Subject: Drone for washing facades, 120 a year

Hello,

We make window-cleaning equipment and sell it through dealers to facade contractors. Their crews want to wash glass, facades and solar panels without ropes or lifts. Please design a remotely piloted multirotor cleaning drone, about 120 a year.

It carries our lance and 100 m of filled hose, 22 kg together, to a working height of 100 m. It must fly for ten minutes fully loaded, on the 51.8 V packs that our dealers already charge. The lance's clamp takes two M5 bolts 30 mm apart, with a 10 mm eye between them for the hose's hook. The pilot needs a live picture of the glass.

Crews start from yards and flat roofs, so it may span no more than 3.3 m with everything turning. One person must be able to pack it without tools to 1,350 mm across and 900 mm high, standing, for the van. Two people lift it, so keep it under 40 kg with its battery but without lance and hose.

It works over pavements. If one motor stops, it must still come down level. It has to land at 0.5 m/s on hard ground with the full load, again and again. Rain, spray and detergent are part of every working day.

Dealers do the repairs. They should be able to change a motor or a blade with hand tools.

The drone will sell at about 15,000 dollars, so our build cost with one battery should stay under 6,500.

We have our own machine shop, electronics bench and assembly hall. Regular suppliers do castings, forgings, sheet work, extrusions, composites, plastics, rubber, welding, heat treatment and coating.

Regards,
Product manager

**Design reasoning**

**What sixty kilos asks of the air**

I allow 35 kg for the drone with a 10 kg battery. With the 22 kg payload that is 57 kg. I size everything for 60 kg, because the mass is still an estimate. In hover that is 589 N. For gusts, climbing and a swinging hose the rotors must be able to give at least twice that.

The other load cases are a stopped motor, a landing at 0.5 m/s and the packed size.

**How many rotors**

Four rotors would fill the 3.3 m span best, with propellers of about 1.3 m. But when one of four stops, the drone drops. Eight rotors cope well, but need a third more motors, controllers and arms than six, and the price can't bear that.

Six it is. If one stops, the opposite one is throttled too, and the other four carry 589 / 4 = 147 N each. They can give 230 N. Heading can't then be held independently, so it may turn as it comes down.

**Propellers and the van**

With 84 mm between tips, the 3.3 m span would allow 1,044 mm propellers on a 1,128 mm arm radius. Folded down, such an arm would need the hinge 128 mm higher to clear the floor as well, and the packed drone would stand 908 mm high over its antennas. Moving the hinge out instead would make it about 1,470 mm across. Either alone breaks the packing limits. Half of each would just fit, but it needs longer legs, stubs and blades, and the lift doesn't call for it.

I take 916 mm propellers at 1,000 mm radius. The drone spans 2,916 mm turning. Each propeller has two blades on 8 mm shoulder bolts, 38 mm from the shaft. They fold inward along the arm under an elastic strap, and spin throws them out.

**Arms that thrust holds shut**

Removable arms would mean loose pieces and unplugged cables at every job, so the arms fold. The question is which way. At full thrust each hinge sees 230 N x 0.552 m = 127 N m. If the arm folded upward, a latch 64 mm from the pin would have to hold 2 kN. With the pin under the tube, thrust presses the joint's faces together and the arm folds down. The latch then holds the arm's own 12 N m, about 190 N, and up to four times that in a hard landing. A thumb lever with an undercut hook does that. Disc springs and friction washers give about the same 12 N m, so an unlatched arm can't drop hard.

Both halves of the joint are cut from one 6061 extrusion and milled, so one die serves 12 sleeves a drone.

**Tube, stub and hub**

The outer arm is 40 x 1.5 mm aluminium tube. At the sleeve's mouth it carries 230 N x 486 mm / 1,683 mm³ = 66 MPa, and up to three times that, about 200 MPa, at the screw hole just inside, against about 240 MPa yield. Carbon tube of the same section would save about 0.7 kg over six arms. The mass limit doesn't need that, and the cost target argues against it.

The stub changes from a 56 x 52 mm box at the hub to a 40 mm round at the joint. One hollow investment casting in A357 does this without a welded seam. It must be hardened to T6: I estimate 160 MPa at the edge of the antenna cable's hole, far above what the alloy bears as cast. A356 in T6 yields at about 190 MPa and would leave little margin there. A357 in T6 yields at about 240 MPa, 1.5 times the stress. Fatigue at this hole and the tube's isn't worked out yet, and must be. In the stub's side the hole would hardly be stressed, but the cable would have to run outside, in the spray.

The stubs are bolted between two 2.5 mm plates through bonded spacers. Thin walls and sealant close the bays. The canopy is vacuum formed in ASA, because 120 a year wouldn't repay an injection mould of that size.

**Motor and battery**

| For each rotor | Needed at 60 kg | Available |
|---|---|---|
| Hover, 98 N at 2,260 rpm | 4.2 N m | 4.5 N m rated |
| Full thrust, 230 N at 3,480 rpm | 10 N m | 10 N m peak |

A direct-drive outrunner gives this without gears, but barely: by my torque estimates 7% is spare in hover and nothing at full thrust. The torques must be measured before release, and a stronger motor taken if they are higher. Its 12 mm shaft runs in two sealed 6001 bearings. A fan under the bell draws air through the windings.

Hover takes 4.2 N m x 237 rad/s = 1.0 kW at each shaft, or about 7 kW from the battery with losses. A 14-cell, 28 Ah pack holds 1,450 Wh. Ten minutes uses about 1,170 Wh and leaves a fifth. A pack of twice the size would take the drone past 40 kg.

**Blades**

The blades are moulded in PPA with 30% carbon fibre, 720 of each hand a year. Hand-laid carbon blades would be stiffer but dearer. At top speed a 0.12 kg blade pulls 0.12 x 0.20 m x 366² = 3.2 kN, so the eye round its bolt is left nearly solid. Stiffness is the harder limit. By estimate, warm and soaked blades in PA6-GF30 would flutter from about 3,600 rpm, close to the 3,500 rpm top speed. Aircraft practice asks for a fifth above top speed, 4,200 rpm, which takes (4,200 / 3,600)² = 1.36 times the stiffness in twist. PPA softens far less in warmth and water, and with carbon fibre I estimate about twice the stiffness, at a higher price.

**What hangs under the hub**

The battery sits in a sheet box under the hub, where its weight stays central. It slides in from the rear between two printed guides, behind a door with two thumb screws. Two aluminium angles under the box take the lance's M5 bolts and the hose's hook. Plain bolts would need a key at every packing, so the drone needs bolts with 20 mm hand knobs, knurled nuts and a spring clip through the end, and a short wire lanyard from the lance to the other angle's eye, in case they loosen. None of these is in the model yet. Two eyes beside the canopy take lines that steady the hose.

Each leg is a loop of 24 x 2.5 mm tube with a welded brace. Standing, a quarter of the weight on a 214 mm lever gives 147 N x 214 / 824 mm³ = 38 MPa. I estimate that a 0.5 m/s landing multiplies this by 3.8, to 145 MPa. At the leg bolt's hole the tube alone would see 147 N x 264 / 560 mm³ x 3.8 = 263 MPa, over its 240 MPa yield; I haven't worked out how much the bar inside it takes. Soft tube would set, and hard tube wouldn't take bends of 2.5 diameters. So the leg is bent soft, welded, and then heat treated as a whole to T6. Vent holes in the brace make that safe.

**Cables past a hinge**

Hover draws 135 A, and full thrust about 565 A for seconds. The main leads are 25 mm², and an anti-spark plug at the rear is the isolator. Each arm has two power leads and a signal lead in one conduit. Folding takes 38 mm of cable, and waves in the stub hold 44 mm.

The camera and a work lamp sit in the nose on a sealed plug. The link antennas hang under the box, in view of the pilot.

**Building and repairing it**

The lower plate comes first, with power board, stubs, posts and walls. Then follow upper plate, electronics, legs and box. The arms are built on the bench and pinned on. Propellers, canopy and battery come last.

To change a motor, a dealer takes off the controller's cover, pulls the phase plug and undoes four screws from below, then moves the propeller to the new motor. Two more screws and a dowel keep the clamp in place on the tube. A blade comes off with its bolt. A single new one would put the propeller out of balance, so spare blades come as pairs balanced at our works, and each repair takes two. The hubs are balanced on their own, so any pair fits.

**Check against the brief**

- Payload of 22 kg, with 100 m of hose: met for lift, with 1,380 N against 589 N. The balance with the lance on is to be tested, since the angles hold it 5 and 80 mm behind the rotors' centre.
- Working height of 100 m: the hose's weight is covered; the radio link is to be tested.
- Ten minutes loaded: met by calculation in steady hover, with a fifth left; climbing and gusts draw on that fifth, so it is to be tested.
- 51.8 V packs: met for voltage; the dealers' chargers must be tried with this pack, and the dealers asked whether their own packs fit the box and plug.
- Lance and hook: met, two 5.5 mm holes 30 mm apart with a 10 mm eye between.
- Live picture: camera fitted; to be tested in spray.
- Span under 3.3 m: met, 2,916 mm.
- Packed size: met, about 1,216 mm across and 780 mm high.
- Packed without tools by one person: met for arms and blades, with latches and straps; for the lance only once the hand knobs are added.
- Under 40 kg: met at the estimated 35 kg, and still at the 38 kg that my 60 kg allows for; to be weighed.
- One motor stopped: lift is met; a level descent is to be tested, and heading isn't held. The four working motors then give about 6.3 N m, over their rated 4.5, so their heating over a descent from 100 m must be worked out and tested, and bigger motors fitted if it's too much.
- Landing at 0.5 m/s: not shown until the hoop is worked out at the leg bolts, and thickened there if the bar takes too little; endurance and landings on one foot are to be tested.
- Rain, spray and detergent: to be tested.
- Repair with hand tools: met for motor and blade, with spare blades in balanced pairs.
- Build cost: not costed; it must be, battery included, before release. Aluminium arms, the shared extrusion, the formed canopy and moulded blades serve it.

Some weak spots remain. Only an estimate says that warm and soaked blades keep clear of flutter up to 4,200 rpm; this must be tested before release. Only a bead of sealant closes the corners between walls and stubs. Folded arms hang 12 mm above the floor, so the drone must be packed on level ground. Longer legs would cure that, and the 900 mm limit allows them. There is no wired stop button; the pilot stops the rotors by radio, and the flight controller is set to stop them itself whenever the drone stands on the ground without a radio link.

design.py (build123d, millimetres) builds the pieces and their assembly, and ends with product, the parts list, where each made piece names the folder of its shop programs. Its other words: bodies: what moves as one, the first standing still; joins: how the copies of a body hold; joints: a tree, each at 0 in the pose drawn; stops: copies that meet at the end of a range; springs: their two ends; cables: drawn only; order: each copy with the way it comes from, and how far; show: about six seconds of the product at work; carries: the load of its use; yearly: how many are made in a year; spec: the ratings, loads, sizes and flows of such a product; drives: what moves each axis; tools: tool points with their payload; balances: it walks, flies, swims or balances. Part 1 of 3:

FILE: design.py
"""Six-rotor cleaning drone with folding arms and folding blades, in its transport state."""
import functools
from math import cos, degrees, hypot, radians, sin, tan

from build123d import *


# ---- Layout. An arm's frame has x outward and z = 0 on the tube's axis.
ARMS, ARM_Z, FOLD_R, ROTOR_R = 6, 670, 448, 1000
PITCH = 360 / ARMS
TUBE_D, TUBE_WALL, TUBE_PLAY = 40, 1.5, 0.4
CLEAR, CLOSE = {3: 3.4, 4: 4.5, 5: 5.5}, {3: 3.1, 5: 5.1}  # holes for screws; close ones clock the tubes
DOWEL_PRESS, DOWEL_PLAY = 0.02, 0.03

# ---- Hub
STUB_W, STUB_H, STUB_CORNER, STUB_WALL = 56, 52, 7, 2.5
STUB_START, FLARE_START, FLARE_END = 103, 204, 308
SPACER_D, SPACER_ROWS, SPACER_Y, SPACER_THREAD = 9, (115, 150, 185), 20, 14
PLATE_T, PLATE_FLAT, PLATE_TIP, PLATE_TIP_W, LOWER_EXTRA, OPENING_D = 2.5, 161, 194, 76, 3, 170
DECK_TOP = STUB_H / 2 + PLATE_T
WALL_AT, WALL_L, WALL_T, TAB_X, TAB_L, WALL_HOLE = 144, 100, 2, 28, 22, 12.5
POST_AT, POST_T, POST_BACK, POST_SCREW_Z, POST_THREAD, NOSE_POST_X = 154, 10, 7, 3, 9, 36
LEAD_HOLES, LEAD_HOLE_D, LEAD_D, SIGNAL_HOLE, SIGNAL_BORES = [(-17, 84), (17, 84)], 14, 10, (0, 76), (-4, 0, 4)
FEED_D, FEED_Y, SIGNAL_D, THIN_D, CONDUIT_D, CONDUIT_Z = 4.5, 4.5, 3, 2.5, 13, -10  # the arms' leads
BUNG_T, BUNG_SQUEEZE, BUNG_SIGNAL, BUNG_COAX, STUB_DRAIN_X, DRAIN_D = 4, 0.3, (0, 8), (-10, 10), 201, 4
HUB_VENT = (0, -80)  # drains the hub and lets the barometer breathe, in the lee of the battery box
CANOPY_SEAL = (5, 6, 3)  # width, height and overhang, drawn unsqueezed
PDB_D, PDB_T, PDB_LIFT, PDB_SCREW_R, SOCKET_R, PDB_STUDS = 140, 2, 10, 58, 50, [(-14, 0), (14, 0)]
PDB_TOP, PDB_OUTLET, SOCKET_PIN, SOCKET_PIN_D = -STUB_H / 2 + PDB_LIFT + PDB_T, (0, 44), (SOCKET_R + 2, 5.45), 3.8  # pins of a 120 A board socket
STUD_PINS, STUD_PITCH, STUD_PIN_D, TERMINAL, LUG_T, LUG_L = 7, 2.54, 1.5, (18, 18, 13), 3, 32  # press-fit M8 terminal and its cable lug
LEAD_Z, TERMINAL_TOP = PDB_TOP + 5.5, PDB_TOP + TERMINAL[2]
CORNERS = (30, 150, 210, 330)
EYE_Y, EYE_T, EYE_SCREW_X, EYE_AT, EYE_R, EYE_HOLE, EYE_FOOT = -60, 10, (102, 120), (187, -41), 7, 6, 8
DECK_SCREW_R, DECK_LIFT, DECK_T, DECK_SIZE, DECK_ARM = 100, 15, 2, (84, 108), 20
MODULE_Z = DECK_TOP + DECK_LIFT + DECK_T
CONTROLLER, SMALL_MODULE, BIG_MODULE, SMALL_Y, BIG_Y = (72, 46, 20), (46, 24, 12), (54, 34, 17), 39, 116

# ---- Canopy
RIM_Z, DRAFT, CANOPY_T, CANOPY_R, CANOPY_SHEET, TRIM = -33, 3, 2, 3, 3.5, 20
SKIRT, HOOD_R, HOOD_W, SHOULDER_Z = 168, 201, 90, 38
HOOD_ROOF, SIDE_ROOF = (180, 32, 44), (122, 24, 76)  # reach, half width and height of a hood's top
FLANK = [(116, -108, 33), (158, -36, 33), (160, 36, 33), (118, 112, 33), (157, 36, 50), (114, 112, 62), (116, -30, 68), (92, -71, 68), (116, 36, 74), (100, 92, 74)]
# z, the nose's point and radius, front corner, side, rear corner, tail
DOME = [(24, (-179, 95), (122, -92), 136, (108, 118), 152), (95, (-160, 85), (109, -73), 117, (89, 116), 131)]
NOTCH_W, NOTCH_TOP, NOTCH_R = STUB_W + 2, STUB_H / 2 + 2, 4
NOSE_HOLE_D, NOSE_PLUG_AT, NOSE_PLUG, NOSE_SOCKET_L = 12, (22, 10), (14, 7, 9, 14), 16  # the plug's body and its nose, each across and long
NOSE_SIZE, NOSE_SEAT, CAMERA_UP, LAMP_DOWN, WORK_LAMP = (84, 62, 16), 9, 13, 11, (56, 16, 9)

# ---- Fold joint, from the joint face
SLEEVE_D, SLEEVE_FLAT, SLEEVE_WAY, SIDE_RIB = 47, 24, 34, 11
INNER_L, OUTER_L, SOCKET_STOP, INNER_BOLT, OUTER_BOLT = 56, 66, 10, -46, 56
PIN_Z, PIN_D, EAR_R, HEEL, FORK_W, TONGUE_W, BUSH_D, LUG = -33, 8, 9, 13, 25, 12, 10, (28, 16)
FRICTION_WASHER, FOLD_SHOULDER, FOLD_DISCS, FACE_GROOVE = (PIN_D + 0.2, 2 * EAR_R, 1), 30, 3, (38.6, 2.7, 1.5)  # the groove takes an O-ring 38 x 2
SLOT_W, SLOT_ROOF = TONGUE_W + 2 * FRICTION_WASHER[2], PIN_Z + EAR_R + 0.5
RIB_W, RIB_TOP, CATCH_X, LATCH_X, LATCH_Z, LATCH_PIN_D = 10, 36.5, -8, 16, 31, 4
LATCH_W, LATCH_TOP, LATCH_WEB, LATCH_NOSE, LATCH_TAIL, LATCH_SWING = 20, 42, 38.5, -18, 39, 15
CHANNEL_W, LATCH_REST, LATCH_HOLE, HOOK_PLAY, HOOK_ANGLE, HOOK_TIP, WAY_CHAMFER = RIB_W + 0.3, 6, LATCH_PIN_D + DOWEL_PLAY, 0.3, 5, 27.5, 1
SPRING_X, SPRING_D, SPRING_WIRE, SPRING_SEAT, SPRING_L, SPRING_FREE = 31, 6, 0.7, 25, 15, 18
STUB_END, TUBE_START, TUBE_END = FOLD_R - SOCKET_STOP, FOLD_R + SOCKET_STOP, ROTOR_R + 42

# ---- Pod, from the motor's axis
CLAMP_X, CLAMP_BOSSES, BOSS_Y, BOSS_R, WAIST, CLAMP_GAP = (-45, 19), (-39, -13, 13), 26, 5.5, 23.5, 1
SADDLE_TOP, CAP_FLANGE, CAP_FOOT, FOOT_W, FOOT_T, NOZZLE_HOLES = 28, -9, -40, 44, 3, [(x, y) for x in (-38, 12) for y in (-18, 18)]
CAP_SCREWS = [(CLAMP_BOSSES[0], y) for y in (-BOSS_Y, BOSS_Y)]
MOTOR_SCREWS = [(x, y) for x in CLAMP_BOSSES[1:] for y in (-BOSS_Y, BOSS_Y)]  # from below, through cap, saddle and cup into the post
SADDLE_HOLE, CAP_THREAD, POD_DOWEL_X, POD_DOWEL = 18, 13, -25, (5, 12)
CUP_D, CUP_TOP, CUP_FLOOR, CUP_WALL, CUP_BEVEL, VENT_D, VENT_R = 110, 46, 31, 2, 8, 11, 40.5
VENTS = [(VENT_R * cos(radians(a)), VENT_R * sin(radians(a))) for a in range(-120, 121, 30)]
PHASE_Z, PHASE_YS, PHASE_NOTCH = 40.5, (-6, 0, 6), (20, 36.5)  # the notch's width and floor
PILOT_D, POST_BOTTOM, FLANGE_D, FLANGE_TOP, STATOR_BORE, POST_D, POST_TOP = 34, 26, 68, 37, 40, 44, 77.5
SHAFT_D, BEARING_D, BEARING_W, BEARING_Z, RELIEF_D = 12, 28, 8, (31, 69.5), 25  # sealed bearings 6001-2RS
BEARING_PRESS, BEARING_FLOAT, SHAFT_PRESS, WAVE_H = 0.02, 0.02, 0.04, 2  # the upper bearing floats on a wave spring
STATOR_D, STATOR_Z, STATOR_H, SLOTS, MAGNETS, AIR_GAP = 96, 50, 20, 36, 42, 0.6
RING_D, RING_Z, RING_WALL = 108, (47.5, 76), 2.4
BELL_D, BELL_UNDER, BELL_RIM, BELL_CONE, SEAT_D, SEAT_Z = 114, 78.5, 82, 85, 40, 95
SPIGOT_Z, SPIGOT_BORE, RING_PINS, RING_PIN, RING_PIN_Z = 70.5, 96, 3, (2, 6), 73
RING_HOLE_D = 2.2  # the pins are pressed into the bell; in the ring the bond fills the play round them
VANES, VANE_Z, FAN_EYE, FAN_ROOF, FAN_INLET, FAN_OUTLET = 12, 74.5, 44, 80, (28, 10.4), (62, 18)  # a fan channel's radius and width at each end
BALANCE_R, BALANCE_HOLE = 42, (4, 4)  # seats for balancing putty
HEAD_D, HEAD_Z, PROP_CIRCLE = 18, (SEAT_Z - 3, SEAT_Z + 2), 30  # propeller seat: 4 x M4 on a 30 mm circle
PLATE_SCREWS, FLANGE_SCREWS = [(0, s * PROP_CIRCLE / 2) for s in (-1, 1)], [(s * PROP_CIRCLE / 2, 0) for s in (-1, 1)]
PROP_SCREWS = PLATE_SCREWS + FLANGE_SCREWS

# ---- Propeller, 36 inch
PIVOT_R, PIVOT_D, PIVOT_PLAY, HUB_T, CLAMP_PLATE_T, HUB_W, HUB_END_R, BLOCK_R, WASHER_T = 38, PIN_D, 0.03, 5, 4, 29, 16, 3, 1
BLOCK_W, HUB_WAIST, BLADE_SHOULDER, BLADE_DISCS = 25, 22, 25, 1
ROOT_W, ROOT_T, ROOT_L, FOLDED = 26, 12, 19, 93
HUB_GAP = ROOT_T + 2 * WASHER_T
BLADE_Z = SEAT_Z + HUB_T + HUB_GAP / 2
# From the pivot: span, leading edge, trailing edge, pitch angle, thickness, camber, and the rise by which spin relieves the neck of the lift's bending
BLADE = [(10, 11.5, -11.5, 0, 10, 0, 0), (22, 13, -14.5, 2, 10, 0, 0), (42, 17, -26, 12, 9, 1.5, 1.2), (68, 22, -39, 19, 7.5, 3, 2.8), (96, 26, -47, 20, 6.6, 4, 4.4),
         (126, 28, -49, 19, 6.4, 4, 6), (165, 27, -46, 17, 6.1, 4, 7.7), (215, 24, -39, 15, 5.5, 3.5, 9.5), (270, 21, -31, 13, 4.7, 3, 11), (325, 18, -24, 11, 3.8, 2, 12),
         (370, 14, -19, 10, 3, 1.5, 12.5), (400, 9, -16, 9, 2.5, 1, 12.8), (420, 2, -13, 8, 2, 0.5, 13)]
EDGE_T, BLADE_WALL, NECK_RIB = 1, 3.4, 2.4
EYE_CORES, EYE_CORE_D, EYE_CORE_R, EYE_CORE_ARC = 7, 2, 9, 240  # blind holes in both faces of the eye
NECK_EDGES = (5, 4.5, 2, 1.2)  # the edges' thickness at the first stations, so that the neck meets the root without a notch
NECK_TRUSS = [(18.5, -10), (18.5, 12), (36, -13), (52, 16), (70, -19), (90, 18)]
STRAP_X, STRAP_W, STRAP_T, STRAP_TAB, STRAP_PULL, STRAP_RISE = -195, 14, 1.5, 8, 400, 12

# ---- Speed controller and lamp
ESC_X, ESC_W, TRAY_Z, TRAY_T, TRAY_END, TRAY_SCREWS = (-188, -58), 54, 22, 3, -34, [(-39, -14), (-39, 14)]
TRAY_TOP, SADDLE_STEP = TRAY_Z + TRAY_T, TRAY_END + 1.5
COVER_T, COVER_FLANGE, COVER_EAVE, COVER_TOP, COVER_CORNER, COVER_NOTCH = 2, 2.5, 51, 62, 14, (22, 45)
GASKET_W, GASKET_T, COVER_FOOT, BOOT_X, BOOT_SQUEEZE = 4, 2, (6, 1.4), (-63, -56, -51), 0.3  # the cover's feet set the gasket's squeeze
COVER_Z = TRAY_TOP + COVER_FOOT[1]
FIN_T, FIN_X, FINS = 1.5, (-168, -67), [(16.25, 8), (21.25, 10), (26.25, 10)]  # each fin's distance from the middle, and its depth
COVER_SCREWS = [(x, y) for x in (ESC_X[0] + 4.5, ESC_X[1] - 4.5) for y in (4.5 - ESC_W / 2, ESC_W / 2 - 4.5)]
BAND_X, BAND_T, BAND_D, BAND_TOP_W, BAND_SCREW_Y = -176, 8, 46, 32, 11
BAND_PLAY, TRAY_PAD = 0.6, (BAND_T, 11, 3)  # the pad is drawn unsqueezed
WAY_X, WAY_D, ESC_BOARD, ESC_BASE_T = -156, 20, (-138, -72, 44), 3
WAY_BORES = [(0, -FEED_Y, FEED_D), (0, FEED_Y, FEED_D), (-4.5, 0, SIGNAL_D), (4.5, 0, THIN_D)]
FEED_PLUG, LAMP_PLUG, PHASE_PLUG, PLUG_DEPTH = (16, 8, 16), (7, 4.5, 10), (20, 12, 8), 5  # each body's face and height
PLUG_FACE, FEED_Z, LAMP_PLUG_Z, PHASE_PLUG_X = -126, 41, 34, -78
ESC_SCREWS = [(ESC_BOARD[0] - 4, 12), (ESC_BOARD[1] + 4, -12)]
LAMP_X, LAMP_D, LAMP_FLOOR, LAMP_RECESS, LAMP_WAY, SEAL_SEAT, LAMP_LOCK_X, LAMP_LOCK_D = (20, 52), 47, 47, 38, 14, (44.2, 1.2), 33, CLEAR[3]
LAMP_DRAIN_X, LAMP_DRAIN_D = 38, 3
LAMP_BOARD_D, LAMP_BOARD_T, LAMP_SCREW_Y, LENS_H, LENS_T = 36, 1.6, 12, 20, 2
LENS_FOOT, LENS_SCREWS = LAMP_FLOOR + LAMP_BOARD_T - LAMP_X[1], [(-LAMP_SCREW_Y, 0), (LAMP_SCREW_Y, 0)]

# ---- Antennas
ANTENNA_R, MOUNT_W, MOUNT_TOP, MOUNT_EAR, ANTENNA_L, COAX_HOLE = 367, 16, 58, 27, 52, 8
EAR_TOP, INSERT_D, INSERT_L = 7, 5, 6
LINK_ANTENNAS, LINK_HOLE, LINK_L = [(-106, 113), (106, 113)], 8.5, 50  # under the battery box, where they see the pilot

# ---- Legs, from the floor. The hoops are bolted into the middle spacers of the slanted stubs.
LEG_D, LEG_WALL, LEG_BEND, HOOP_Z, HOOP_X, FOOT_X, FOOT_Y = 24, 2.5, 60, ARM_Z - 47, 158, 322, 335
LEG_BOLT_X, HOOP_Y = (Pos(SPACER_ROWS[1], SPACER_Y).position.rotate(Axis.Z, PITCH)).X, (Pos(SPACER_ROWS[1], SPACER_Y).position.rotate(Axis.Z, PITCH)).Y
BRACE_D, BRACE_WALL, BRACE_Z, BRACE_X, BRACE_SWEEP, BRACE_BEND = 16, 1.5, 355, 186, 32, 40
BRACE_VENT_D, BRACE_VENTS = 3, [(BRACE_X, s * 140, BRACE_Z - BRACE_D / 2) for s in (-1, 1)]  # underneath; they vent the welded brace in the furnace and drain it
LEG_SADDLE, LEG_END, SPLICE_D, SPLICE_L = (12, 24, 12), 0.5, LEG_D - 2 * LEG_WALL - 0.3, 216

# ---- Battery box
BOX_W, BOX_Y, BOX_BOTTOM, BOX_T, BOX_FLANGE, BOX_LIP = 238, 125.5, -203, 1.5, 18, 9
HANGER_L, RAIL_T, RAIL_L, RAIL_TOP_W, RAIL_H, CLINCH_HOLE = 10, 3, 232, 28, 44, 5.4
BOX_TOP = -DECK_TOP - HANGER_L
HANGER_X, HANGER_Y = (Pos(SPACER_ROWS[0], SPACER_Y).position.rotate(Axis.Z, PITCH)).X, (Pos(SPACER_ROWS[0], SPACER_Y).position.rotate(Axis.Z, PITCH)).Y
TOP_ROW_X, TOP_ROW_Z = (26, 57, 88), -69
SIDE_RIVETS = [(s * 109.5, z) for s in (-1, 1) for z in (-92, -113, -160, -181)]
FLOOR_RIVETS = [(s * x, -193) for s in (-1, 1) for x in (12, 63, 87)]
RIVET_D, RIVET_HOLE, DOOR_W, DOOR_TAB_X, DOOR_TAB_W, INLET = 3, 3.2, 208, 60, 20, (36, 17)
DOOR_SCREWS, DOORWAY_TOP, BOX_DRAIN_Y = [(s * 109.5, -136) for s in (-1, 1)], -84, -35
BATTERY, HANDLE, PAD, PAD_X, PAD_Z, PAD_FREE = (190, 241, 112), (112, 48, 58), (30, 70), 74, -140, 8
GUIDE_L, GUIDE_T, GUIDE_LAP, GUIDE_PLAY, GUIDE_RIB, GUIDE_YS = 232, 3, (12, 20), 1, 10, (-95, 0, 95)
PAYLOAD_Y, PAYLOAD_RAIL, PAYLOAD_BACK, PAYLOAD_BOLT_X = (20, 95), (226, 25, 3), 15, 104
LANCE_HOLES, LANCE_Z = [(-15, CLEAR[5]), (0, 10), (15, CLEAR[5])], -14

ABOVE, BELOW = (Align.CENTER, Align.CENTER, Align.MIN), (Align.CENTER, Align.CENTER, Align.MAX)


def polar(r, angle):
    return r * cos(radians(angle)), r * sin(radians(angle))


def outline(points, radii=None, plane=Plane.XY):
    """A polygon on a plane; radii maps a corner's index to its radius."""
    with BuildSketch(plane) as sketch:
        with BuildLine():
            Polyline(points, close=True)
        make_face()
        for k, r in (radii or {}).items():
            fillet(sketch.vertices().sort_by_distance((*points[k], 0))[0], r)
    return sketch.sketch


def turned(points):
    """Half the section of a turned piece, as (radius, z)."""
    return outline(points, plane=Plane.XZ)


# ================= Hub =================
STUB_BOLTS = [(r, y) for r in SPACER_ROWS for y in (-SPACER_Y, SPACER_Y)]
EYE_SCREWS = [(s * x, EYE_Y) for s in (1, -1) for x in EYE_SCREW_X]
BAYS = [PITCH * (k + 0.5) for k in range(ARMS)]
POSTS = [Rot(0, 0, a) * Pos(POST_AT, y) for a in BAYS for y in ((-NOSE_POST_X, NOSE_POST_X) if a == 270 else (0,))]


@functools.cache
def stub_body(wall=0, past=0):
    """The stub's outside, or with wall its hollow: a box section that flares from a round end."""
    def section(x, f):
        neck = TUBE_D + 0.6
        with BuildSketch(Plane.YZ.offset(x)) as sketch:
            RectangleRounded(STUB_W + (neck - STUB_W) * f - 2 * wall, STUB_H + (neck - STUB_H) * f - 2 * wall, STUB_CORNER + (TUBE_D / 2 - STUB_CORNER) * f - wall)
        return sketch.sketch

    with BuildPart() as body:
        loft([section(FLARE_START + (FLARE_END - FLARE_START) * k / 5, f) for k, f in enumerate((0, 0.16, 0.46, 0.76, 0.94, 1))])
        extrude(section(FLARE_START, 0), amount=STUB_START - FLARE_START - past)
        with BuildSketch(Plane.YZ.offset(FLARE_END)):
            Circle(TUBE_D / 2 - wall)
        extrude(amount=STUB_END - FLARE_END + past)
    return body.part


def make_arm_stub():
    with BuildPart() as stub:
        add(stub_body())
        add(stub_body(STUB_WALL, 1), mode=Mode.SUBTRACT)
        with Locations(*STUB_BOLTS):
            Hole(SPACER_D / 2 + 0.05)
        with Locations(Plane.XZ * Pos(FOLD_R + INNER_BOLT, 0)):
            Hole(CLOSE[5] / 2)
        with Locations((FOLD_R + INNER_BOLT, 0, 0)):
            Cylinder(CLOSE[3] / 2, TUBE_D, align=ABOVE, mode=Mode.SUBTRACT)
        with Locations((STUB_DRAIN_X, 0, 0)):
            Cylinder(DRAIN_D / 2, STUB_H, align=BELOW, mode=Mode.SUBTRACT)
    return stub.part


def make_antenna_stub():
    with BuildPart() as stub:
        add(make_arm_stub())
        with Locations((ANTENNA_R, 0, 0)):
            Cylinder(COAX_HOLE / 2, TUBE_D, align=ABOVE, mode=Mode.SUBTRACT)
    return stub.part


def make_stub_bung():
    """Shuts the stub toward the hub and grips its leads, which go in through knife slits."""
    with BuildPart() as bung:
        with BuildSketch():
            RectangleRounded(STUB_W - 2 * STUB_WALL, STUB_H - 2 * STUB_WALL, STUB_CORNER - STUB_WALL)
            offset(amount=BUNG_SQUEEZE)
        extrude(amount=BUNG_T)
        with Locations((-FEED_Y, LEAD_Z), (FEED_Y, LEAD_Z)):
            Hole(FEED_D / 2)
        with Locations(BUNG_SIGNAL):
            Hole(SIGNAL_D / 2)
    return bung.part


def make_antenna_bung():
    with BuildPart() as bung:
        add(make_stub_bung())
        with Locations(BUNG_COAX):
            Hole(SIGNAL_D / 2)
    return bung.part


def make_stub_spacer():
    with BuildPart() as spacer:
        Cylinder(SPACER_D / 2, STUB_H)
        chamfer(spacer.edges().filter_by(GeomType.CIRCLE), 0.3)
        for way in (Plane.XY, Plane.YX):
            with Locations(way.offset(STUB_H / 2)):
                Hole(2.5, SPACER_THREAD)
                Hole(2.1, SPACER_THREAD + 4)
    return spacer.part


def hub_outline(extra, corner=4):
    with BuildSketch() as plan:
        RegularPolygon(PLATE_FLAT + extra, ARMS, major_radius=False)
        with PolarLocations((PLATE_TIP + extra) / 2, ARMS):
            Rectangle(PLATE_TIP + extra, PLATE_TIP_W)
        fillet(plan.vertices(), corner)
    return plan.sketch


def hub_plate(extra):
    """The outline and holes that both plates share."""
    with BuildSketch() as plate:
        add(hub_outline(extra))
        with PolarLocations(0, ARMS):
            with Locations(*STUB_BOLTS):
                Circle(CLEAR[5] / 2, mode=Mode.SUBTRACT)
        with PolarLocations(WALL_AT, ARMS, BAYS[0]):
            with Locations((0, -TAB_X), (0, TAB_X)):
                Rectangle(WALL_T + 0.5, TAB_L + 0.5, mode=Mode.SUBTRACT)
        with Locations(*POSTS):
            Circle(CLEAR[4] / 2, mode=Mode.SUBTRACT)
    return plate.sketch


def make_lower_plate():
    with BuildPart() as plate:
        extrude(hub_plate(LOWER_EXTRA), amount=PLATE_T)
        with Locations(*LEAD_HOLES, SIGNAL_HOLE):
            Hole(LEAD_HOLE_D / 2)
        with Locations(*[polar(PDB_SCREW_R, a) for a in CORNERS]):
            Hole(CLEAR[3] / 2)
        with Locations(*EYE_SCREWS):
            Hole(CLEAR[4] / 2)
        with Locations(HUB_VENT):
            Hole(DRAIN_D / 2)
    return plate.part


def make_upper_plate():
    with BuildPart() as plate:
        extrude(hub_plate(0), amount=PLATE_T)
        Hole(OPENING_D / 2)
        with Locations(*[polar(DECK_SCREW_R, a) for a in CORNERS]):
            Hole(CLEAR[3] / 2)
    return plate.part


def make_side_wall():
    with BuildPart() as wall:
        with BuildSketch():
            Rectangle(WALL_L, STUB_H - 0.2)
            with Locations((-TAB_X, 0), (TAB_X, 0)):
                Rectangle(TAB_L, 2 * DECK_TOP - 0.4)
        extrude(amount=WALL_T)
    return wall.part


def make_nose_wall():
    with BuildPart() as wall:
        add(make_side_wall())
        with Locations((NOSE_PLUG_PLACE.position.X, NOSE_PLUG_PLACE.position.Z)):
            Hole(WALL_HOLE / 2)
    return wall.part


def skirt_at(z):
    """How far the canopy's outer wall stands from the centre at height z."""
    return SKIRT - (z - RIM_Z) * tan(radians(DRAFT))


def skirt_plane(x, inset=0):
    """The plane of the canopy's wall at a post's screw, for a wall x away from the origin."""
    lean = Vector(cos(radians(DRAFT)), 0, sin(radians(DRAFT)))
    return Plane(Vector(x, 0, POST_SCREW_Z) - lean * inset, x_dir=(0, 1, 0), z_dir=lean)


POST_FACE = skirt_plane(skirt_at(POST_SCREW_Z) - POST_AT, CANOPY_T + 0.1)


def make_hub_post():
    front = [(skirt_at(z) - POST_AT - CANOPY_T - 0.1, z) for z in (-STUB_H / 2, STUB_H / 2)]
    with BuildPart() as post:
        extrude(outline([(-POST_BACK, -STUB_H / 2), *front, (-POST_BACK, STUB_H / 2)], plane=Plane.XZ), amount=POST_T / 2, both=True)
        for way in (Plane.XY, Plane.YX):
            with Locations(way.offset(STUB_H / 2)):
                Hole(2, POST_THREAD)
                Hole(1.65, POST_THREAD + 3)
        with Locations(POST_FACE):
            Hole(1.5, 12)
            Hole(1.25, 20)
    return post.part


def make_hose_eye():
    """A lug that reaches out under the canopy's rim, for the lines that steady the hose."""
    (x, z), top = EYE_AT, -DECK_TOP
    side = [(95, top), (95, top - EYE_FOOT), (127, top - EYE_FOOT), (138, z - EYE_R), (x + EYE_R, z - EYE_R), (x + EYE_R, z + EYE_R), (150, z + EYE_R), (145, top)]
    with BuildPart() as eye:
        extrude(outline(side, {1: 2, 2: 5, 3: 5, 4: EYE_R - 1, 5: EYE_R - 1, 6: 3}, Plane.XZ), amount=EYE_T / 2, both=True)
        with Locations(Plane.XZ * Pos(EYE_AT)):
            Hole(EYE_HOLE / 2)
        with Locations(*[(x, 0, top) for x in EYE_SCREW_X]):
            Hole(2)
    return eye.part


def make_power_board():
    with BuildPart() as board:
        Cylinder(PDB_D / 2, PDB_T, align=ABOVE)
        with Locations(*[polar(PDB_SCREW_R, a) for a in CORNERS]):
            Hole(1.6)
        with PolarLocations(0, ARMS):
            with Locations(SOCKET_PIN, (SOCKET_PIN[0], -SOCKET_PIN[1])):
                Hole(SOCKET_PIN_D / 2)
        with Locations(*PDB_STUDS):
            with GridLocations(STUD_PITCH, STUD_PITCH, STUD_PINS, STUD_PINS):
                Hole(STUD_PIN_D / 2)
    return board.part


def make_controller_deck():
    with BuildPart() as deck:
        with BuildSketch() as sketch:
            RectangleRounded(*DECK_SIZE, 6)
            for a in CORNERS[:2]:
                SlotCenterToCenter(2 * DECK_SCREW_R, DECK_ARM, rotation=a)
            with Locations(*[polar(DECK_SCREW_R, a) for a in CORNERS]):
                Circle(CLEAR[3] / 2, mode=Mode.SUBTRACT)
        extrude(amount=DECK_T)
    return deck.part


# ================= Canopy =================
def dome_section(z, nose, front, side, rear, tail):
    left = lambda p: (-p[0], p[1])
    with BuildSketch(Plane.XY.offset(z)) as sketch:
        with BuildLine():
            FilletPolyline(left(front), (0, nose[0]), front, radius=nose[1])
            ThreePointArc(front, (side, 10), rear)
            ThreePointArc(rear, (0, tail), left(rear))
            ThreePointArc(left(rear), (-side, 10), left(front))
        make_face()
    return sketch.sketch


@functools.cache
def canopy_body(grow):
    """Skirt, six hoods, flanks and dome, each a faceted core grown by a radius. It runs on under the rim, for trimming."""
    low = RIM_Z - TRIM
    inset = lambda z: SKIRT - skirt_at(z) + CANOPY_T + CANOPY_R
    cores = [[(*polar((SKIRT - inset(z)) / cos(radians(PITCH / 2)), PITCH * k), z) for k in range(ARMS) for z in (low, SHOULDER_Z)],
             [(s * x, y, z) for x, y, z in FLANK for s in (-1, 1)]]
    for k in range(ARMS):
        reach, half, top = HOOD_ROOF if k % 3 else SIDE_ROOF
        hood = [(x, s * (HOOD_W / 2 - inset(z)), z) for z in (low - 1 - k, SHOULDER_Z - 3) for x in (90, HOOD_R - inset(z)) for s in (-1, 1)]
        hood += [(x, s * half, top) for x in (90, reach) for s in (-1, 1)]
        cores.append([Vector(p).rotate(Axis.Z, PITCH * k) for p in hood])
    solids = []
    for points in cores:
        with BuildPart() as core:
            ConvexPolyhedron(points)
            offset(amount=grow, kind=Kind.ARC)
        solids.append(core.part)
    with BuildPart() as dome:
        loft([dome_section(*row) for row in DOME], ruled=True)
        offset(amount=grow, kind=Kind.ARC)
    with BuildPart() as body:
        add(solids[0])
        add([*solids[1:], dome.part])
    return body.part


CANOPY_SCREWS = [post * skirt_plane(skirt_at(POST_SCREW_Z) - POST_AT).location for post in POSTS]
NOSE = Rot(0, 0, 270) * skirt_plane(skirt_at(POST_SCREW_Z)).location
NOSE_PLUG_SEAT = Pos(*NOSE_PLUG_AT, 1) * Rot(DRAFT, 0, 0)  # level, square to the hub's wall
NOSE_PLUG_PLACE = NOSE * NOSE_PLUG_SEAT


def make_canopy():
    with BuildPart() as canopy:
        add(canopy_body(CANOPY_R + CANOPY_T))
        split(bisect_by=Plane.XY.offset(RIM_Z))
        add(canopy_body(CANOPY_R), mode=Mode.SUBTRACT)
        with BuildSketch(*[Plane(Rot(0, 0, PITCH * k) * Plane.YZ.offset(HOOD_R - 10).location) for k in range(ARMS)]):
            with Locations((0, NOTCH_TOP - 40)):
                RectangleRounded(NOTCH_W, 80, NOTCH_R)
        extrude(amount=15, mode=Mode.SUBTRACT)
        with Locations(*CANOPY_SCREWS):
            Cylinder(2, 10, mode=Mode.SUBTRACT)
        with Locations(NOSE * Pos(NOSE_PLUG_AT)):
            Cylinder(NOSE_HOLE_D / 2, 10, mode=Mode.SUBTRACT)
    return canopy.part


def make_nose_fitting():
    w, h, t = NOSE_SIZE
    with BuildPart() as nose:
        with BuildSketch():
            RectangleRounded(w, h, 5)
        extrude(amount=t)
        chamfer(nose.edges().group_by(Axis.Z)[-1], 1.5)
        with BuildSketch(Plane.XY.offset(t)):
            RectangleRounded(w - 7, h - 9, 3)
        extrude(amount=-2, mode=Mode.SUBTRACT)
        with BuildSketch(Plane.XY.offset(t)):  # the camera's visor
            with Locations((0, CAMERA_UP + 2)):
                RectangleRounded(66, 18, 3)
        extrude(amount=-5, mode=Mode.SUBTRACT)
        with BuildSketch(Plane.XY.offset(t - 2)):  # guard bars over and under the lamp
            with Locations((0, -LAMP_DOWN + 9), (0, -LAMP_DOWN - 9)):
                SlotOverall(62, 4)
        extrude(amount=3)
        with Locations((0, -LAMP_DOWN)):
            Box(WORK_LAMP[0] - 6, WORK_LAMP[1] - 6, t, align=ABOVE, mode=Mode.SUBTRACT)
            Box(WORK_LAMP[0] + 0.6, WORK_LAMP[1] + 0.6, t - 4, align=ABOVE, mode=Mode.SUBTRACT)
        with Locations((0, CAMERA_UP)):
            Hole(6.3)
            Box(22.6, 22.6, NOSE_SEAT, align=ABOVE, mode=Mode.SUBTRACT)
        with Locations((16, 4)):
            Box(18, 18, 6.5, align=ABOVE, mode=Mode.SUBTRACT)  # way for the two leads
        with Locations(NOSE_PLUG_SEAT * Pos(0, 0, NOSE_PLUG[1])):
            Cylinder(NOSE_PLUG[0] / 2 + 0.2, t, align=BELOW, mode=Mode.SUBTRACT)
        with Locations((-NOSE_POST_X, 0, t), (NOSE_POST_X, 0, t)):
            CounterBoreHole(CLEAR[3] / 2, 3.2, t - NOSE_SEAT)
    return nose.part


# ================= Fold joint =================
def sleeve_section():
    """The extrusion that both halves of the joint are cut from."""
    with BuildSketch() as section:
        Circle(SLEEVE_D / 2)
        Rectangle(2 * SLEEVE_FLAT, SIDE_RIB)
        Rectangle(RIB_W, RIB_TOP, align=(Align.CENTER, Align.MIN))
        Rectangle(FORK_W, HEEL - PIN_Z, align=(Align.CENTER, Align.MAX))
        Circle(SLEEVE_WAY / 2, mode=Mode.SUBTRACT)
    return section.sketch


def make_inner_sleeve():
    f, low, ear = SLEEVE_FLAT, PIN_Z - HEEL, PIN_Z + EAR_R
    side = [(-INNER_L, f), (-INNER_L, -f), (-LUG[0], -f), (-LUG[1], low), (EAR_R, low), (EAR_R, ear), (0, ear), (0, RIB_TOP - 0.5), (-13, RIB_TOP - 0.5), (-20, f)]
    with BuildPart() as sleeve:
        extrude(Plane.YZ.offset(-INNER_L) * sleeve_section(), amount=INNER_L + EAR_R)
        extrude(outline(side, {2: 6, 3: 4, 4: EAR_R, 5: EAR_R - 0.5, 8: 3, 9: 6}, Plane.XZ), amount=SLEEVE_D, both=True, mode=Mode.INTERSECT)
        with BuildSketch(Plane.XY.offset(SLOT_ROOF)):  # the fork's slot
            SlotOverall(2 * (HEEL + 5.5), SLOT_W)
        extrude(amount=low - SLOT_ROOF, mode=Mode.SUBTRACT)
        with Locations(Plane.ZY.offset(INNER_L)):
            CounterSinkHole((TUBE_D + TUBE_PLAY) / 2, (TUBE_D + TUBE_PLAY) / 2 + 0.5, INNER_L - SOCKET_STOP, 90)
        with Locations(Plane.YZ):  # spares the cables when the arm is folded
            CounterSinkHole(SLEEVE_WAY / 2, SLEEVE_WAY / 2 + WAY_CHAMFER, SOCKET_STOP, 90)
        for x, z, d in ((0, PIN_Z, PIN_D + 0.03), (CATCH_X, LATCH_Z, LATCH_PIN_D - DOWEL_PRESS), (INNER_BOLT, 0, CLOSE[5])):
            with Locations(Plane.XZ * Pos(x, z)):
                Hole(d / 2)
        with Locations((INNER_BOLT, 0, 0)):
            Cylinder(1.5, SLEEVE_D, align=ABOVE, mode=Mode.SUBTRACT)
    return sleeve.part


LATCH_STOP = LATCH_X + (LATCH_WEB - LATCH_Z - (RIB_TOP - LATCH_Z) * cos(radians(LATCH_SWING))) / sin(radians(LATCH_SWING))


def make_outer_sleeve():
    f, low, ear = SLEEVE_FLAT, PIN_Z - HEEL, PIN_Z + EAR_R
    side = [(OUTER_L, f), (OUTER_L, -f), (LUG[0], -f), (LUG[1], low), (-EAR_R, low), (-EAR_R, ear), (0, ear), (0, RIB_TOP), (LATCH_STOP, RIB_TOP), (40, f)]
    with BuildPart() as sleeve:
        extrude(Plane.YZ.offset(-EAR_R) * sleeve_section(), amount=OUTER_L + EAR_R)
        extrude(outline(side, {2: 6, 3: 4, 4: EAR_R, 5: EAR_R - 0.5, 9: 6}, Plane.XZ), amount=SLEEVE_D, both=True, mode=Mode.INTERSECT)
        for s in (-1, 1):  # the tongue's cheeks; their shoulder is the stop of the folded arm
            cheek = outline([(HEEL, SLOT_ROOF), (-20, SLOT_ROOF), (-20, low - 5), (HEEL, low - 5)], {0: 5.2}, Plane.XZ.offset(s * TONGUE_W / 2))
            extrude(cheek, amount=FORK_W, dir=(0, -s, 0), mode=Mode.SUBTRACT)
        with Locations(Plane.YZ.offset(OUTER_L)):
            CounterSinkHole((TUBE_D + TUBE_PLAY) / 2, (TUBE_D + TUBE_PLAY) / 2 + 0.5, OUTER_L - SOCKET_STOP, 90)
        with Locations(Plane.ZY):
            CounterSinkHole(SLEEVE_WAY / 2, SLEEVE_WAY / 2 + WAY_CHAMFER, SOCKET_STOP, 90)
        with BuildSketch(Plane.YZ):
            Circle(FACE_GROOVE[0] / 2 + FACE_GROOVE[1])
            Circle(FACE_GROOVE[0] / 2, mode=Mode.SUBTRACT)
        extrude(amount=FACE_GROOVE[2], mode=Mode.SUBTRACT)
        with Locations((SPRING_X, 0, SPRING_SEAT)):
            Cylinder(SPRING_D / 2 + 0.25, 20, align=ABOVE, mode=Mode.SUBTRACT)
        for x, z, d in ((0, PIN_Z, BUSH_D), (LATCH_X, LATCH_Z, LATCH_PIN_D - DOWEL_PRESS), (OUTER_BOLT, 0, CLOSE[5])):
            with Locations(Plane.XZ * Pos(x, z)):
                Hole(d / 2)
        with Locations((OUTER_BOLT, 0, 0)):
            Cylinder(1.5, SLEEVE_D, align=ABOVE, mode=Mode.SUBTRACT)
    return sleeve.part


def make_tube_bung():
    """Shuts the tube's mouth and anchors the conduit that crosses the fold."""
    with BuildPart() as bung:
        with BuildSketch():
            Circle(SLEEVE_WAY / 2 + BUNG_SQUEEZE)
            with Locations((0, CONDUIT_Z)):
                Circle(CONDUIT_D / 2, mode=Mode.SUBTRACT)
                Rectangle(CONDUIT_D - 4, CONDUIT_D, align=(Align.CENTER, Align.MAX), mode=Mode.SUBTRACT)
        extrude(amount=BUNG_T)
    return bung.part


def make_latch():
    """A channel whose cheeks hook over the catch pin; the hook is undercut, so load draws it shut. Its web rests on the outer sleeve's rib, in front of the pivot."""
    roof = LATCH_Z + LATCH_PIN_D / 2 + 1.5
    tip, throat = (CATCH_X - (LATCH_PIN_D / 2 + HOOK_PLAY) / cos(radians(HOOK_ANGLE)) + (LATCH_Z - z) * tan(radians(HOOK_ANGLE)) for z in (HOOK_TIP, roof))
    side = [(LATCH_NOSE, LATCH_TOP), (LATCH_NOSE, 35), (tip - 2, HOOK_TIP), (tip, HOOK_TIP), (throat, roof), (0, roof), (LATCH_X - 6, 26), (LATCH_X + 5, 26),
            (LATCH_X + 13, 36), (LATCH_TAIL, 37), (LATCH_TAIL, LATCH_TOP)]
    with BuildPart() as latch:
        extrude(outline(side, {0: 3, 4: 2.05, 5: 6, 6: 4, 7: 4, 8: 6, 10: 2}, Plane.XZ), amount=LATCH_W / 2, both=True)
        with Locations((0, 0, RIB_TOP)):
            Box(100, CHANNEL_W, 20, align=BELOW, mode=Mode.SUBTRACT)
        with BuildSketch(Plane.XY.offset(LATCH_WEB)):
            with Locations((LATCH_REST, 0)):
                RectangleRounded(60, CHANNEL_W, 3.5, align=(Align.MIN, Align.CENTER))
        extrude(amount=-5, mode=Mode.SUBTRACT)
        with Locations((SPRING_X, 0, SPRING_SEAT + SPRING_L)):
            Cylinder(SPRING_D / 2 + 0.25, 5, align=BELOW, mode=Mode.SUBTRACT)
        with Locations(Plane.XZ * Pos(LATCH_X, LATCH_Z)):
            Hole(LATCH_HOLE / 2)
    return latch.part


def make_latch_spring():
    return make_ring(SPRING_D - 2 * SPRING_WIRE, SPRING_D, SPRING_L)


def make_arm_tube():
    with BuildPart() as tube:
        with BuildSketch(Plane.YZ.offset(TUBE_START)):
            Circle(TUBE_D / 2)
            Circle(TUBE_D / 2 - TUBE_WALL, mode=Mode.SUBTRACT)
        extrude(amount=TUBE_END - TUBE_START)
        with Locations(Plane.XZ * Pos(FOLD_R + OUTER_BOLT, 0)):
            Hole(CLOSE[5] / 2)
        with Locations((FOLD_R + OUTER_BOLT, 0, 0)):
            Cylinder(CLOSE[3] / 2, TUBE_D, align=ABOVE, mode=Mode.SUBTRACT)
        with Locations((ROTOR_R + POD_DOWEL_X, 0, 0)):
            Cylinder((POD_DOWEL[0] + DOWEL_PLAY) / 2, TUBE_D, align=ABOVE, mode=Mode.SUBTRACT)
        with Locations((ROTOR_R + LAMP_DRAIN_X, 0, 0)):
            Cylinder(LAMP_DRAIN_D / 2, TUBE_D, align=BELOW, mode=Mode.SUBTRACT)
        with Locations(Plane.XZ * Pos(ROTOR_R + LAMP_LOCK_X, 0)):
            Hole(LAMP_LOCK_D / 2)
        with Locations((ROTOR_R + WAY_X, 0, 0)):
            Cylinder(WAY_D / 2, TUBE_D, align=ABOVE, mode=Mode.SUBTRACT)
    return tube.part


# ================= Pod =================
def clamp_plan():
    """Three screw bosses on each side of the saddle and its cap."""
    with BuildSketch() as plan:
        with Locations((CLAMP_BOSSES[1], 0)):
            RectangleRounded(CLAMP_X[1] - CLAMP_X[0], 2 * (BOSS_Y + BOSS_R), BOSS_R)
        with Locations(*[((a + b) / 2, s * (WAIST + 10)) for a, b in zip(CLAMP_BOSSES, CLAMP_BOSSES[1:]) for s in (-1, 1)]):
            RectangleRounded(CLAMP_BOSSES[1] - CLAMP_BOSSES[0] - 2 * BOSS_R, 20, 5.2, mode=Mode.SUBTRACT)
        fillet([v for v in plan.vertices() if abs(v.Y) > BOSS_Y + BOSS_R - 0.01 and CLAMP_BOSSES[0] < v.X < CLAMP_BOSSES[-1]], 2.5)
    return plan.sketch


def saddle_section():
    with BuildSketch() as section:
        with Locations((0, CLAMP_GAP)):
            Rectangle(2 * (BOSS_Y + BOSS_R) + 1, SADDLE_TOP - CLAMP_GAP, align=(Align.CENTER, Align.MIN))
        Circle(TUBE_D / 2, mode=Mode.SUBTRACT)
    return section.sketch


def make_motor_saddle():
    with BuildPart() as saddle:
        extrude(Plane.YZ.offset(CLAMP_X[0]) * saddle_section(), amount=CLAMP_X[1] - CLAMP_X[0])
        extrude(clamp_plan(), amount=SADDLE_TOP, mode=Mode.INTERSECT)
        with Locations((SADDLE_STEP, 0, TRAY_Z)):  # step for the controller's tray
            Box(30, 80, 10, align=(Align.MAX, Align.CENTER, Align.MIN), mode=Mode.SUBTRACT)
        with Locations((0, 0, SADDLE_TOP)):
            CounterBoreHole(SADDLE_HOLE / 2, PILOT_D / 2 + 0.05, SADDLE_TOP - POST_BOTTOM + 0.5)
        with Locations(*[(x, y, TRAY_Z) for x, y in TRAY_SCREWS]):
            Hole(1.5)
        with Locations(*MOTOR_SCREWS):
            Hole(CLEAR[4] / 2)
        with Locations((POD_DOWEL_X, 0)):  # the dowel sets the rotor's axis upright
            Hole((POD_DOWEL[0] - DOWEL_PRESS) / 2)
        with Locations(*CAP_SCREWS):
            Hole(1.65)
            Cylinder(2, CAP_THREAD, align=ABOVE, mode=Mode.SUBTRACT)
    return saddle.part


def cap_section():
    with BuildSketch() as section:
        Circle(WAIST)
        Rectangle(2 * (BOSS_Y + BOSS_R) + 1, -2 * CAP_FLANGE)
        Rectangle(28, -2 * CAP_FOOT)
        with Locations((0, CAP_FOOT + FOOT_T / 2)):
            Rectangle(FOOT_W, FOOT_T)
        with Locations((0, -31)):
            RectangleRounded(23, 12, 2, mode=Mode.SUBTRACT)
        Circle(TUBE_D / 2, mode=Mode.SUBTRACT)
        split(bisect_by=Plane.XZ.offset(CLAMP_GAP))
    return section.sketch


def make_clamp_cap():
    with BuildPart() as cap:
        extrude(Plane.YZ.offset(CLAMP_X[0]) * cap_section(), amount=CLAMP_X[1] - CLAMP_X[0])
        extrude(clamp_plan(), amount=CAP_FOOT, mode=Mode.INTERSECT)
        with Locations(*CAP_SCREWS, *MOTOR_SCREWS):
            Hole(CLEAR[4] / 2)
        with Locations(*[(x, y, CAP_FOOT) for x, y in NOZZLE_HOLES]):  # the foot takes a spray nozzle's bracket
            Cylinder(1.5, FOOT_T, align=ABOVE, mode=Mode.SUBTRACT)
    return cap.part


def cup_profile():
    r, inner = CUP_D / 2, CUP_D / 2 - CUP_WALL
    return [(PILOT_D / 2 + 0.05, SADDLE_TOP), (r - CUP_BEVEL, SADDLE_TOP), (r, SADDLE_TOP + CUP_BEVEL), (r, CUP_TOP - 1), (r - 1, CUP_TOP), (inner, CUP_TOP),
            (inner, CUP_FLOOR + 6), (inner - 6, CUP_FLOOR), (PILOT_D / 2 + 0.05, CUP_FLOOR)]


def make_motor_cup():
    with BuildPart() as cup:
        revolve(turned(cup_profile()))
        with Locations(*MOTOR_SCREWS):
            Hole(CLEAR[4] / 2)
        with Locations(*VENTS):
            Hole(VENT_D / 2)
        with Locations((-CUP_D / 2, 0, PHASE_NOTCH[1])):
            Box(12, PHASE_NOTCH[0], CUP_TOP, align=ABOVE, mode=Mode.SUBTRACT)
    return cup.part


def make_phase_bush():
    """Seals the phase leads in the cover's notch, and lines the notch in the motor's cup. Its z runs along the arm."""
    (width, top), (neck, floor) = COVER_NOTCH, PHASE_NOTCH
    foot, lean = width / 2 + BOOT_SQUEEZE, (top - COVER_Z) * tan(radians(2))
    with BuildPart() as bush:
        extrude(outline([(-foot, COVER_Z), (foot, COVER_Z), (foot - lean, top + BOOT_SQUEEZE), (lean - foot, top + BOOT_SQUEEZE)]), amount=BOOT_X[0] - BOOT_X[1], dir=(0, 0, 1))
        with BuildSketch():
            with Locations((0, floor)):
                Rectangle(neck + 2 * BOOT_SQUEEZE, top - floor, align=(Align.CENTER, Align.MIN))
        extrude(amount=BOOT_X[2] - BOOT_X[1])
        with Locations(*[(y, PHASE_Z) for y in PHASE_YS]):
            Hole(FEED_D / 2)
    return bush.part


def post_profile():
    seat, pilot, top = (BEARING_D - BEARING_PRESS) / 2, PILOT_D / 2, STATOR_BORE / 2 - 0.025
    slide, floor = (BEARING_D + BEARING_FLOAT) / 2, BEARING_Z[1] - WAVE_H
    outside = [(pilot - 0.5, POST_BOTTOM), (pilot, POST_BOTTOM + 0.5), (pilot, CUP_FLOOR), (FLANGE_D / 2, CUP_FLOOR), (FLANGE_D / 2, FLANGE_TOP), (POST_D / 2, FLANGE_TOP),
               (POST_D / 2, STATOR_Z), (top, STATOR_Z), (top, POST_TOP - 1), (top - 1, POST_TOP)]
    inside = [(slide + 0.5, POST_TOP), (slide, POST_TOP - 0.5), (slide, floor), (RELIEF_D / 2, floor), (RELIEF_D / 2, BEARING_Z[0] + BEARING_W),
              (seat, BEARING_Z[0] + BEARING_W), (seat, POST_BOTTOM + 0.5), (seat + 0.5, POST_BOTTOM)]
    return outside, inside


def make_stator_post():
    with BuildPart() as post:
        revolve(turned(sum(post_profile(), [])))
        with Locations(*MOTOR_SCREWS):
            Hole(2)
    return post.part


def bell_profile():
    """The spigot lies inside the steel ring, so that heat tightens the bond."""
    r, spigot = BELL_D / 2, RING_D / 2 - RING_WALL - 0.025
    top = [(r, RING_Z[1]), (r, BELL_RIM - 0.5), (r - 0.5, BELL_RIM), (SEAT_D / 2, BELL_CONE), (SEAT_D / 2, SEAT_Z - 0.5), (SEAT_D / 2 - 0.5, SEAT_Z)]
    bore = [(HEAD_D / 2 + 0.1, SEAT_Z), (HEAD_D / 2 + 0.1, HEAD_Z[0]), (SHAFT_D / 2 + 0.5, HEAD_Z[0]), (SHAFT_D / 2, HEAD_Z[0] - 0.5), (SHAFT_D / 2, BELL_UNDER)]
    under = [(FAN_EYE / 2, BELL_UNDER), (FAN_EYE / 2, VANE_Z), (SPIGOT_BORE / 2, VANE_Z), (SPIGOT_BORE / 2, SPIGOT_Z)]
    seat = [(spigot - 0.5, SPIGOT_Z), (spigot, SPIGOT_Z + 0.5), (spigot, RING_Z[1])]
    return top, bore, under, seat


def fan_channel():
    """One way of the fan under the lid, between two vanes."""
    (inner, inlet), (outer, outlet) = FAN_INLET, FAN_OUTLET
    with BuildSketch() as channel:
        with Locations((inner, 0)):
            Circle(inlet / 2)
        Polygon((inner, -inlet / 2), (outer, -outlet / 2), (outer, outlet / 2), (inner, inlet / 2), align=None)
    return channel.sketch

RING_PIN_PLACES = [Rot(0, 0, 360 / RING_PINS * k) * Plane.YZ.offset(RING_D / 2 - RING_PIN[1]).location * Pos(0, RING_PIN_Z) for k in range(RING_PINS)]


def make_rotor_bell():
    """Its vanes draw air up through the cup and the stator, and throw it out under the lid's rim."""
    with BuildPart() as bell:
        revolve(turned(sum(bell_profile(), [])))
        with BuildSketch(Plane.XY.offset(FAN_ROOF)):
            with PolarLocations(0, VANES, 180 / VANES):
                add(fan_channel())
        extrude(amount=SPIGOT_Z - FAN_ROOF, mode=Mode.SUBTRACT)
        with Locations((0, 0, VANE_Z)):
            with PolarLocations(BALANCE_R, VANES):
                Cylinder(BALANCE_HOLE[0] / 2, BALANCE_HOLE[1], align=ABOVE, mode=Mode.SUBTRACT)
        with Locations(*RING_PIN_PLACES):
            Cylinder((RING_PIN[0] - DOWEL_PRESS) / 2, 2 * RING_PIN[1], mode=Mode.SUBTRACT)
        with Locations(*PROP_SCREWS):
            Hole(2)
    return bell.part


SHAFT_END, SHAFT_THREAD = BEARING_Z[0] + 0.5, 11


def shaft_profile():
    r, press = SHAFT_D / 2, (SHAFT_D + SHAFT_PRESS) / 2
    return [(r - 0.5, SHAFT_END), (r, SHAFT_END + 0.5), (r, BELL_UNDER), (press, BELL_UNDER + 0.5), (press, HEAD_Z[0]), (HEAD_D / 2, HEAD_Z[0]),
            (HEAD_D / 2, HEAD_Z[1] - 0.5), (HEAD_D / 2 - 0.5, HEAD_Z[1])]


def make_rotor_shaft():
    with BuildPart() as shaft:
        revolve(turned([(0, SHAFT_END), *shaft_profile(), (0, HEAD_Z[1])]))
        with Locations(Plane.YX.offset(-SHAFT_END)):
            Hole(2.5, SHAFT_THREAD)
            Hole(2.1, SHAFT_THREAD + 4)
    return shaft.part


BEARING_SLEEVE = (SHAFT_D + 0.2, 16, BEARING_Z[1] - BEARING_Z[0] - BEARING_W)


def make_bearing_sleeve():
    return make_ring(*BEARING_SLEEVE)


def make_stator_stack():
    with BuildPart() as stack:
        with BuildSketch(Plane.XY.offset(STATOR_Z)):
            Circle(STATOR_D / 2)
            Circle(STATOR_D / 2 - 1.5, mode=Mode.SUBTRACT)
            with PolarLocations(STATOR_D / 2, SLOTS, 180 / SLOTS):
                Rectangle(5, 2, mode=Mode.SUBTRACT)
            with PolarLocations(40.5, SLOTS):
                Rectangle(13, 2.8)
            Circle(35)
            with PolarLocations(27.5, 9):
                Circle(4.5, mode=Mode.SUBTRACT)
            Circle(STATOR_BORE / 2, mode=Mode.SUBTRACT)
        extrude(amount=STATOR_H)
    return stack.part


def make_stator_winding():
    with BuildPart() as winding:
        with BuildSketch(*[Plane(Rot(0, 0, 360 / SLOTS * k) * Pos(35, 0, STATOR_Z + STATOR_H / 2) * Plane.YZ.location) for k in range(SLOTS)]):
            Rectangle(5.8, STATOR_H + 6)
            Rectangle(2.8, STATOR_H, mode=Mode.SUBTRACT)
        extrude(amount=11)
        with BuildSketch(Plane.XY.offset(STATOR_Z - 4.5)):  # star ring
            Circle(40)
            Circle(36, mode=Mode.SUBTRACT)
        extrude(amount=2)
        with Locations((-37, 0, PHASE_Z + 2)):  # the three lead ends
            Box(4, 17, 9)
    return winding.part


def make_magnet_ring():
    back, face = RING_D / 2 - RING_WALL, STATOR_D / 2 + AIR_GAP
    with BuildPart() as ring:
        with BuildSketch(Plane.XY.offset(RING_Z[0])):
            Circle(RING_D / 2)
            Circle(back, mode=Mode.SUBTRACT)
        extrude(amount=RING_Z[1] - RING_Z[0])
        with BuildSketch(Plane.XY.offset(STATOR_Z)):
            with PolarLocations(face, MAGNETS):
                Rectangle(back - face + 0.5, 6, align=(Align.MIN, Align.CENTER))
        extrude(amount=STATOR_H)
        with Locations(*RING_PIN_PLACES):
            Cylinder(RING_HOLE_D / 2, 2 * RING_PIN[1], align=ABOVE, mode=Mode.SUBTRACT)
    return ring.part


# ================= Propeller =================
# The centre block ends where the folded blade's neck meets its corner.
BLOCK_HALF = PIVOT_R + BLOCK_R - (ROOT_W / 2 + BLOCK_R - (BLOCK_W / 2 - BLOCK_R) * cos(radians(FOLDED))) / sin(radians(FOLDED))
# The waist of plate and block is an arc that runs into the plate's round ends.
WAIST_R = (PIVOT_R ** 2 + (HUB_WAIST / 2) ** 2 - HUB_END_R ** 2) / (2 * HUB_END_R - HUB_WAIST)
PIVOT_HOLES = [(0, -PIVOT_R), (0, PIVOT_R)]


def make_propeller_hub():
    with BuildPart() as hub:
        with BuildSketch() as plan:
            Rectangle(HUB_W, 2 * PIVOT_R)
            Circle(SEAT_D / 2)
            with Locations(*PIVOT_HOLES):
                Circle(HUB_END_R)
            fillet([v for v in plan.vertices() if abs(abs(v.X) - HUB_W / 2) < 0.01], 7)
        extrude(amount=HUB_T)
        with BuildSketch(Plane.XY.offset(HUB_T)):
            RectangleRounded(BLOCK_W, 2 * BLOCK_HALF, BLOCK_R)
            with GridLocations(HUB_WAIST + 2 * WAIST_R, 0, 2, 1):
                Circle(WAIST_R, mode=Mode.SUBTRACT)
        extrude(amount=HUB_GAP)
        with Locations(*PIVOT_HOLES):
            Hole((PIVOT_D + PIVOT_PLAY) / 2)
        with Locations(*PROP_SCREWS):
            Hole(CLEAR[4] / 2)
        with Locations(Plane.YX):
            CounterSinkHole(HEAD_D / 2 + 0.05, HEAD_D / 2 + 0.35, counter_sink_angle=90)
    return hub.part


def make_propeller_plate():
    x, y, _ = Vector(0, PIVOT_R) + Vector(HUB_WAIST / 2 + WAIST_R, -PIVOT_R).normalized() * HUB_END_R
    with BuildPart() as plate:
        with BuildSketch():
            with BuildLine():
                for s in (-1, 1):
                    ThreePointArc((s * x, -y), (s * HUB_WAIST / 2, 0), (s * x, y))
                    ThreePointArc((-x, s * y), (0, s * (PIVOT_R + HUB_END_R)), (x, s * y))
            make_face()
        extrude(amount=CLAMP_PLATE_T)
        with Locations(*PIVOT_HOLES):
            Hole((PIVOT_D + PIVOT_PLAY) / 2)
        with Locations(*PLATE_SCREWS):
            Hole(CLEAR[4] / 2)
    return plate.part


def aerofoil(row, side):
    """Control points of a station's upper (1) or lower (-1) skin or camber line (0), from the leading edge back."""
    span, lead, trail, pitch, thick, camber, rise = row
    edge = dict(zip(BLADE, NECK_EDGES)).get(row, EDGE_T)
    points = []
    for u, fat, bow in ((0, 0, 0), (0.02, 0.9, 0.2), (0.3, 1.65, 1.5), (0.65, 0.55, 1.1), (1, 0, 0)):
        y = lead + (trail - lead) * u
        points.append(Vector(span, y, rise + y * tan(radians(pitch)) + camber * (bow - 0.7) + side * (edge + fat * (thick - edge)) / 2))
    return points


def blade_station(row):
    upper, lower = aerofoil(row, 1), aerofoil(row, -1)
    return Face(Wire([Edge.make_bezier(*upper), Edge.make_line(upper[-1], lower[-1]), Edge.make_bezier(*lower[::-1]), Edge.make_line(lower[0], upper[0])]))


@functools.cache
def blade_skin():
    return Solid.make_loft([blade_station(row).outer_wire() for row in BLADE])


def blade_groove():
    """What is cored out of the neck from below: pockets between diagonal ribs, which keep it stiff in twist."""
    with BuildPart() as groove:
        for corners in zip(NECK_TRUSS, NECK_TRUSS[1:], NECK_TRUSS[2:]):
            with BuildSketch(Plane.XY.offset(-14)) as pocket:
                add(outline(corners))
                offset(amount=-NECK_RIB / 2, kind=Kind.INTERSECTION)
                fillet(pocket.vertices(), 1.5)
            extrude(amount=22, taper=1)
        add(Pos(0, 0, -BLADE_WALL) * blade_skin(), mode=Mode.INTERSECT)
    return groove.part


def root_pockets():
    """What is cored out of the root from above: two pockets, and only small holes in the eye, which carries the blade's pull."""
    start, end = PIVOT_D / 2 + BLADE_WALL, ROOT_L - BLADE_WALL + 1
    with BuildPart() as pockets:
        with BuildSketch(Plane.XY.offset(BLADE_WALL / 2)) as plan:
            with Locations((start, 0)):
                Rectangle(end - start, ROOT_W - 2 * BLADE_WALL, align=(Align.MIN, Align.CENTER))
            Rectangle(2 * ROOT_L, 2.4, mode=Mode.SUBTRACT)
            fillet(plan.vertices(), 1)
            with PolarLocations(EYE_CORE_R, EYE_CORES, 180 - EYE_CORE_ARC / 2, EYE_CORE_ARC, endpoint=True):
                Circle(EYE_CORE_D / 2)
        extrude(amount=ROOT_T / 2, taper=-1)
    return pockets.part


@functools.cache
def make_left_blade():
    """The blade of an anticlockwise rotor. By estimate, still to be tested, its thickness and its carbon-filled PPA keep it clear of flutter to 1.2 times its top speed, warm and soaked."""
    pockets = root_pockets()
    with BuildPart() as blade:
        with BuildSketch(Plane.XY.offset(-1)) as root:
            Circle(ROOT_W / 2)
            Rectangle(ROOT_L, ROOT_W, align=(Align.MIN, Align.CENTER))
            fillet(root.vertices().group_by(Axis.X)[-1], 2)
        extrude(amount=2)
        for face in (blade.faces().sort_by(Axis.Z)[0], blade.faces().sort_by(Axis.Z)[-1]):
            extrude(face, amount=ROOT_T / 2 - 1, taper=2)
        add(blade_skin())
        add([pockets, pockets.mirror(Plane.XY), blade_groove()], mode=Mode.SUBTRACT)
        Hole(PIVOT_D / 2 + 0.1)
    return blade.part


def make_right_blade():
    with BuildPart() as blade:
        add(make_left_blade())
        mirror(about=Plane.XZ, mode=Mode.REPLACE)
    return blade.part


def make_blade_strap():
    """Elastic band over both folded blades. Its ends stick to the cuff on the tube by hook and loop."""
    over = [(y, BLADE_Z + z) for y, z in ((-55, 12), (-53.5, 16), (10, 16), (20, 15), (35, 11), (55, 2.5), (72.5, -6), (72.5, -9.5))]
    flank = TUBE_D / 2 + STRAP_T
    with BuildPart() as strap:
        with BuildSketch(Plane.YZ):
            inside = outline([(-flank, -STRAP_TAB), (-flank, STRAP_TAB), *over, (flank, STRAP_TAB), (flank, -STRAP_TAB)])
            add(inside)
            offset(amount=STRAP_T)
            add(inside, mode=Mode.SUBTRACT)
            with Locations((0, -STRAP_TAB)):
                Rectangle(2 * TUBE_D, STRAP_TAB, align=(Align.CENTER, Align.MAX), mode=Mode.SUBTRACT)
        extrude(amount=STRAP_W / 2, both=True)
    return strap.part


# ================= Speed controller and lamp =================
def tray_section():
    """A heat sink's profile: its fins hang beside the tube, in the rotor's wash."""
    with BuildSketch() as section:
        Rectangle(ESC_W, TRAY_T, align=(Align.CENTER, Align.MIN))
        for y, depth in FINS:
            with Locations((-y, 0), (y, 0)):
                Rectangle(FIN_T, depth, align=(Align.CENTER, Align.MAX))
    return section.sketch
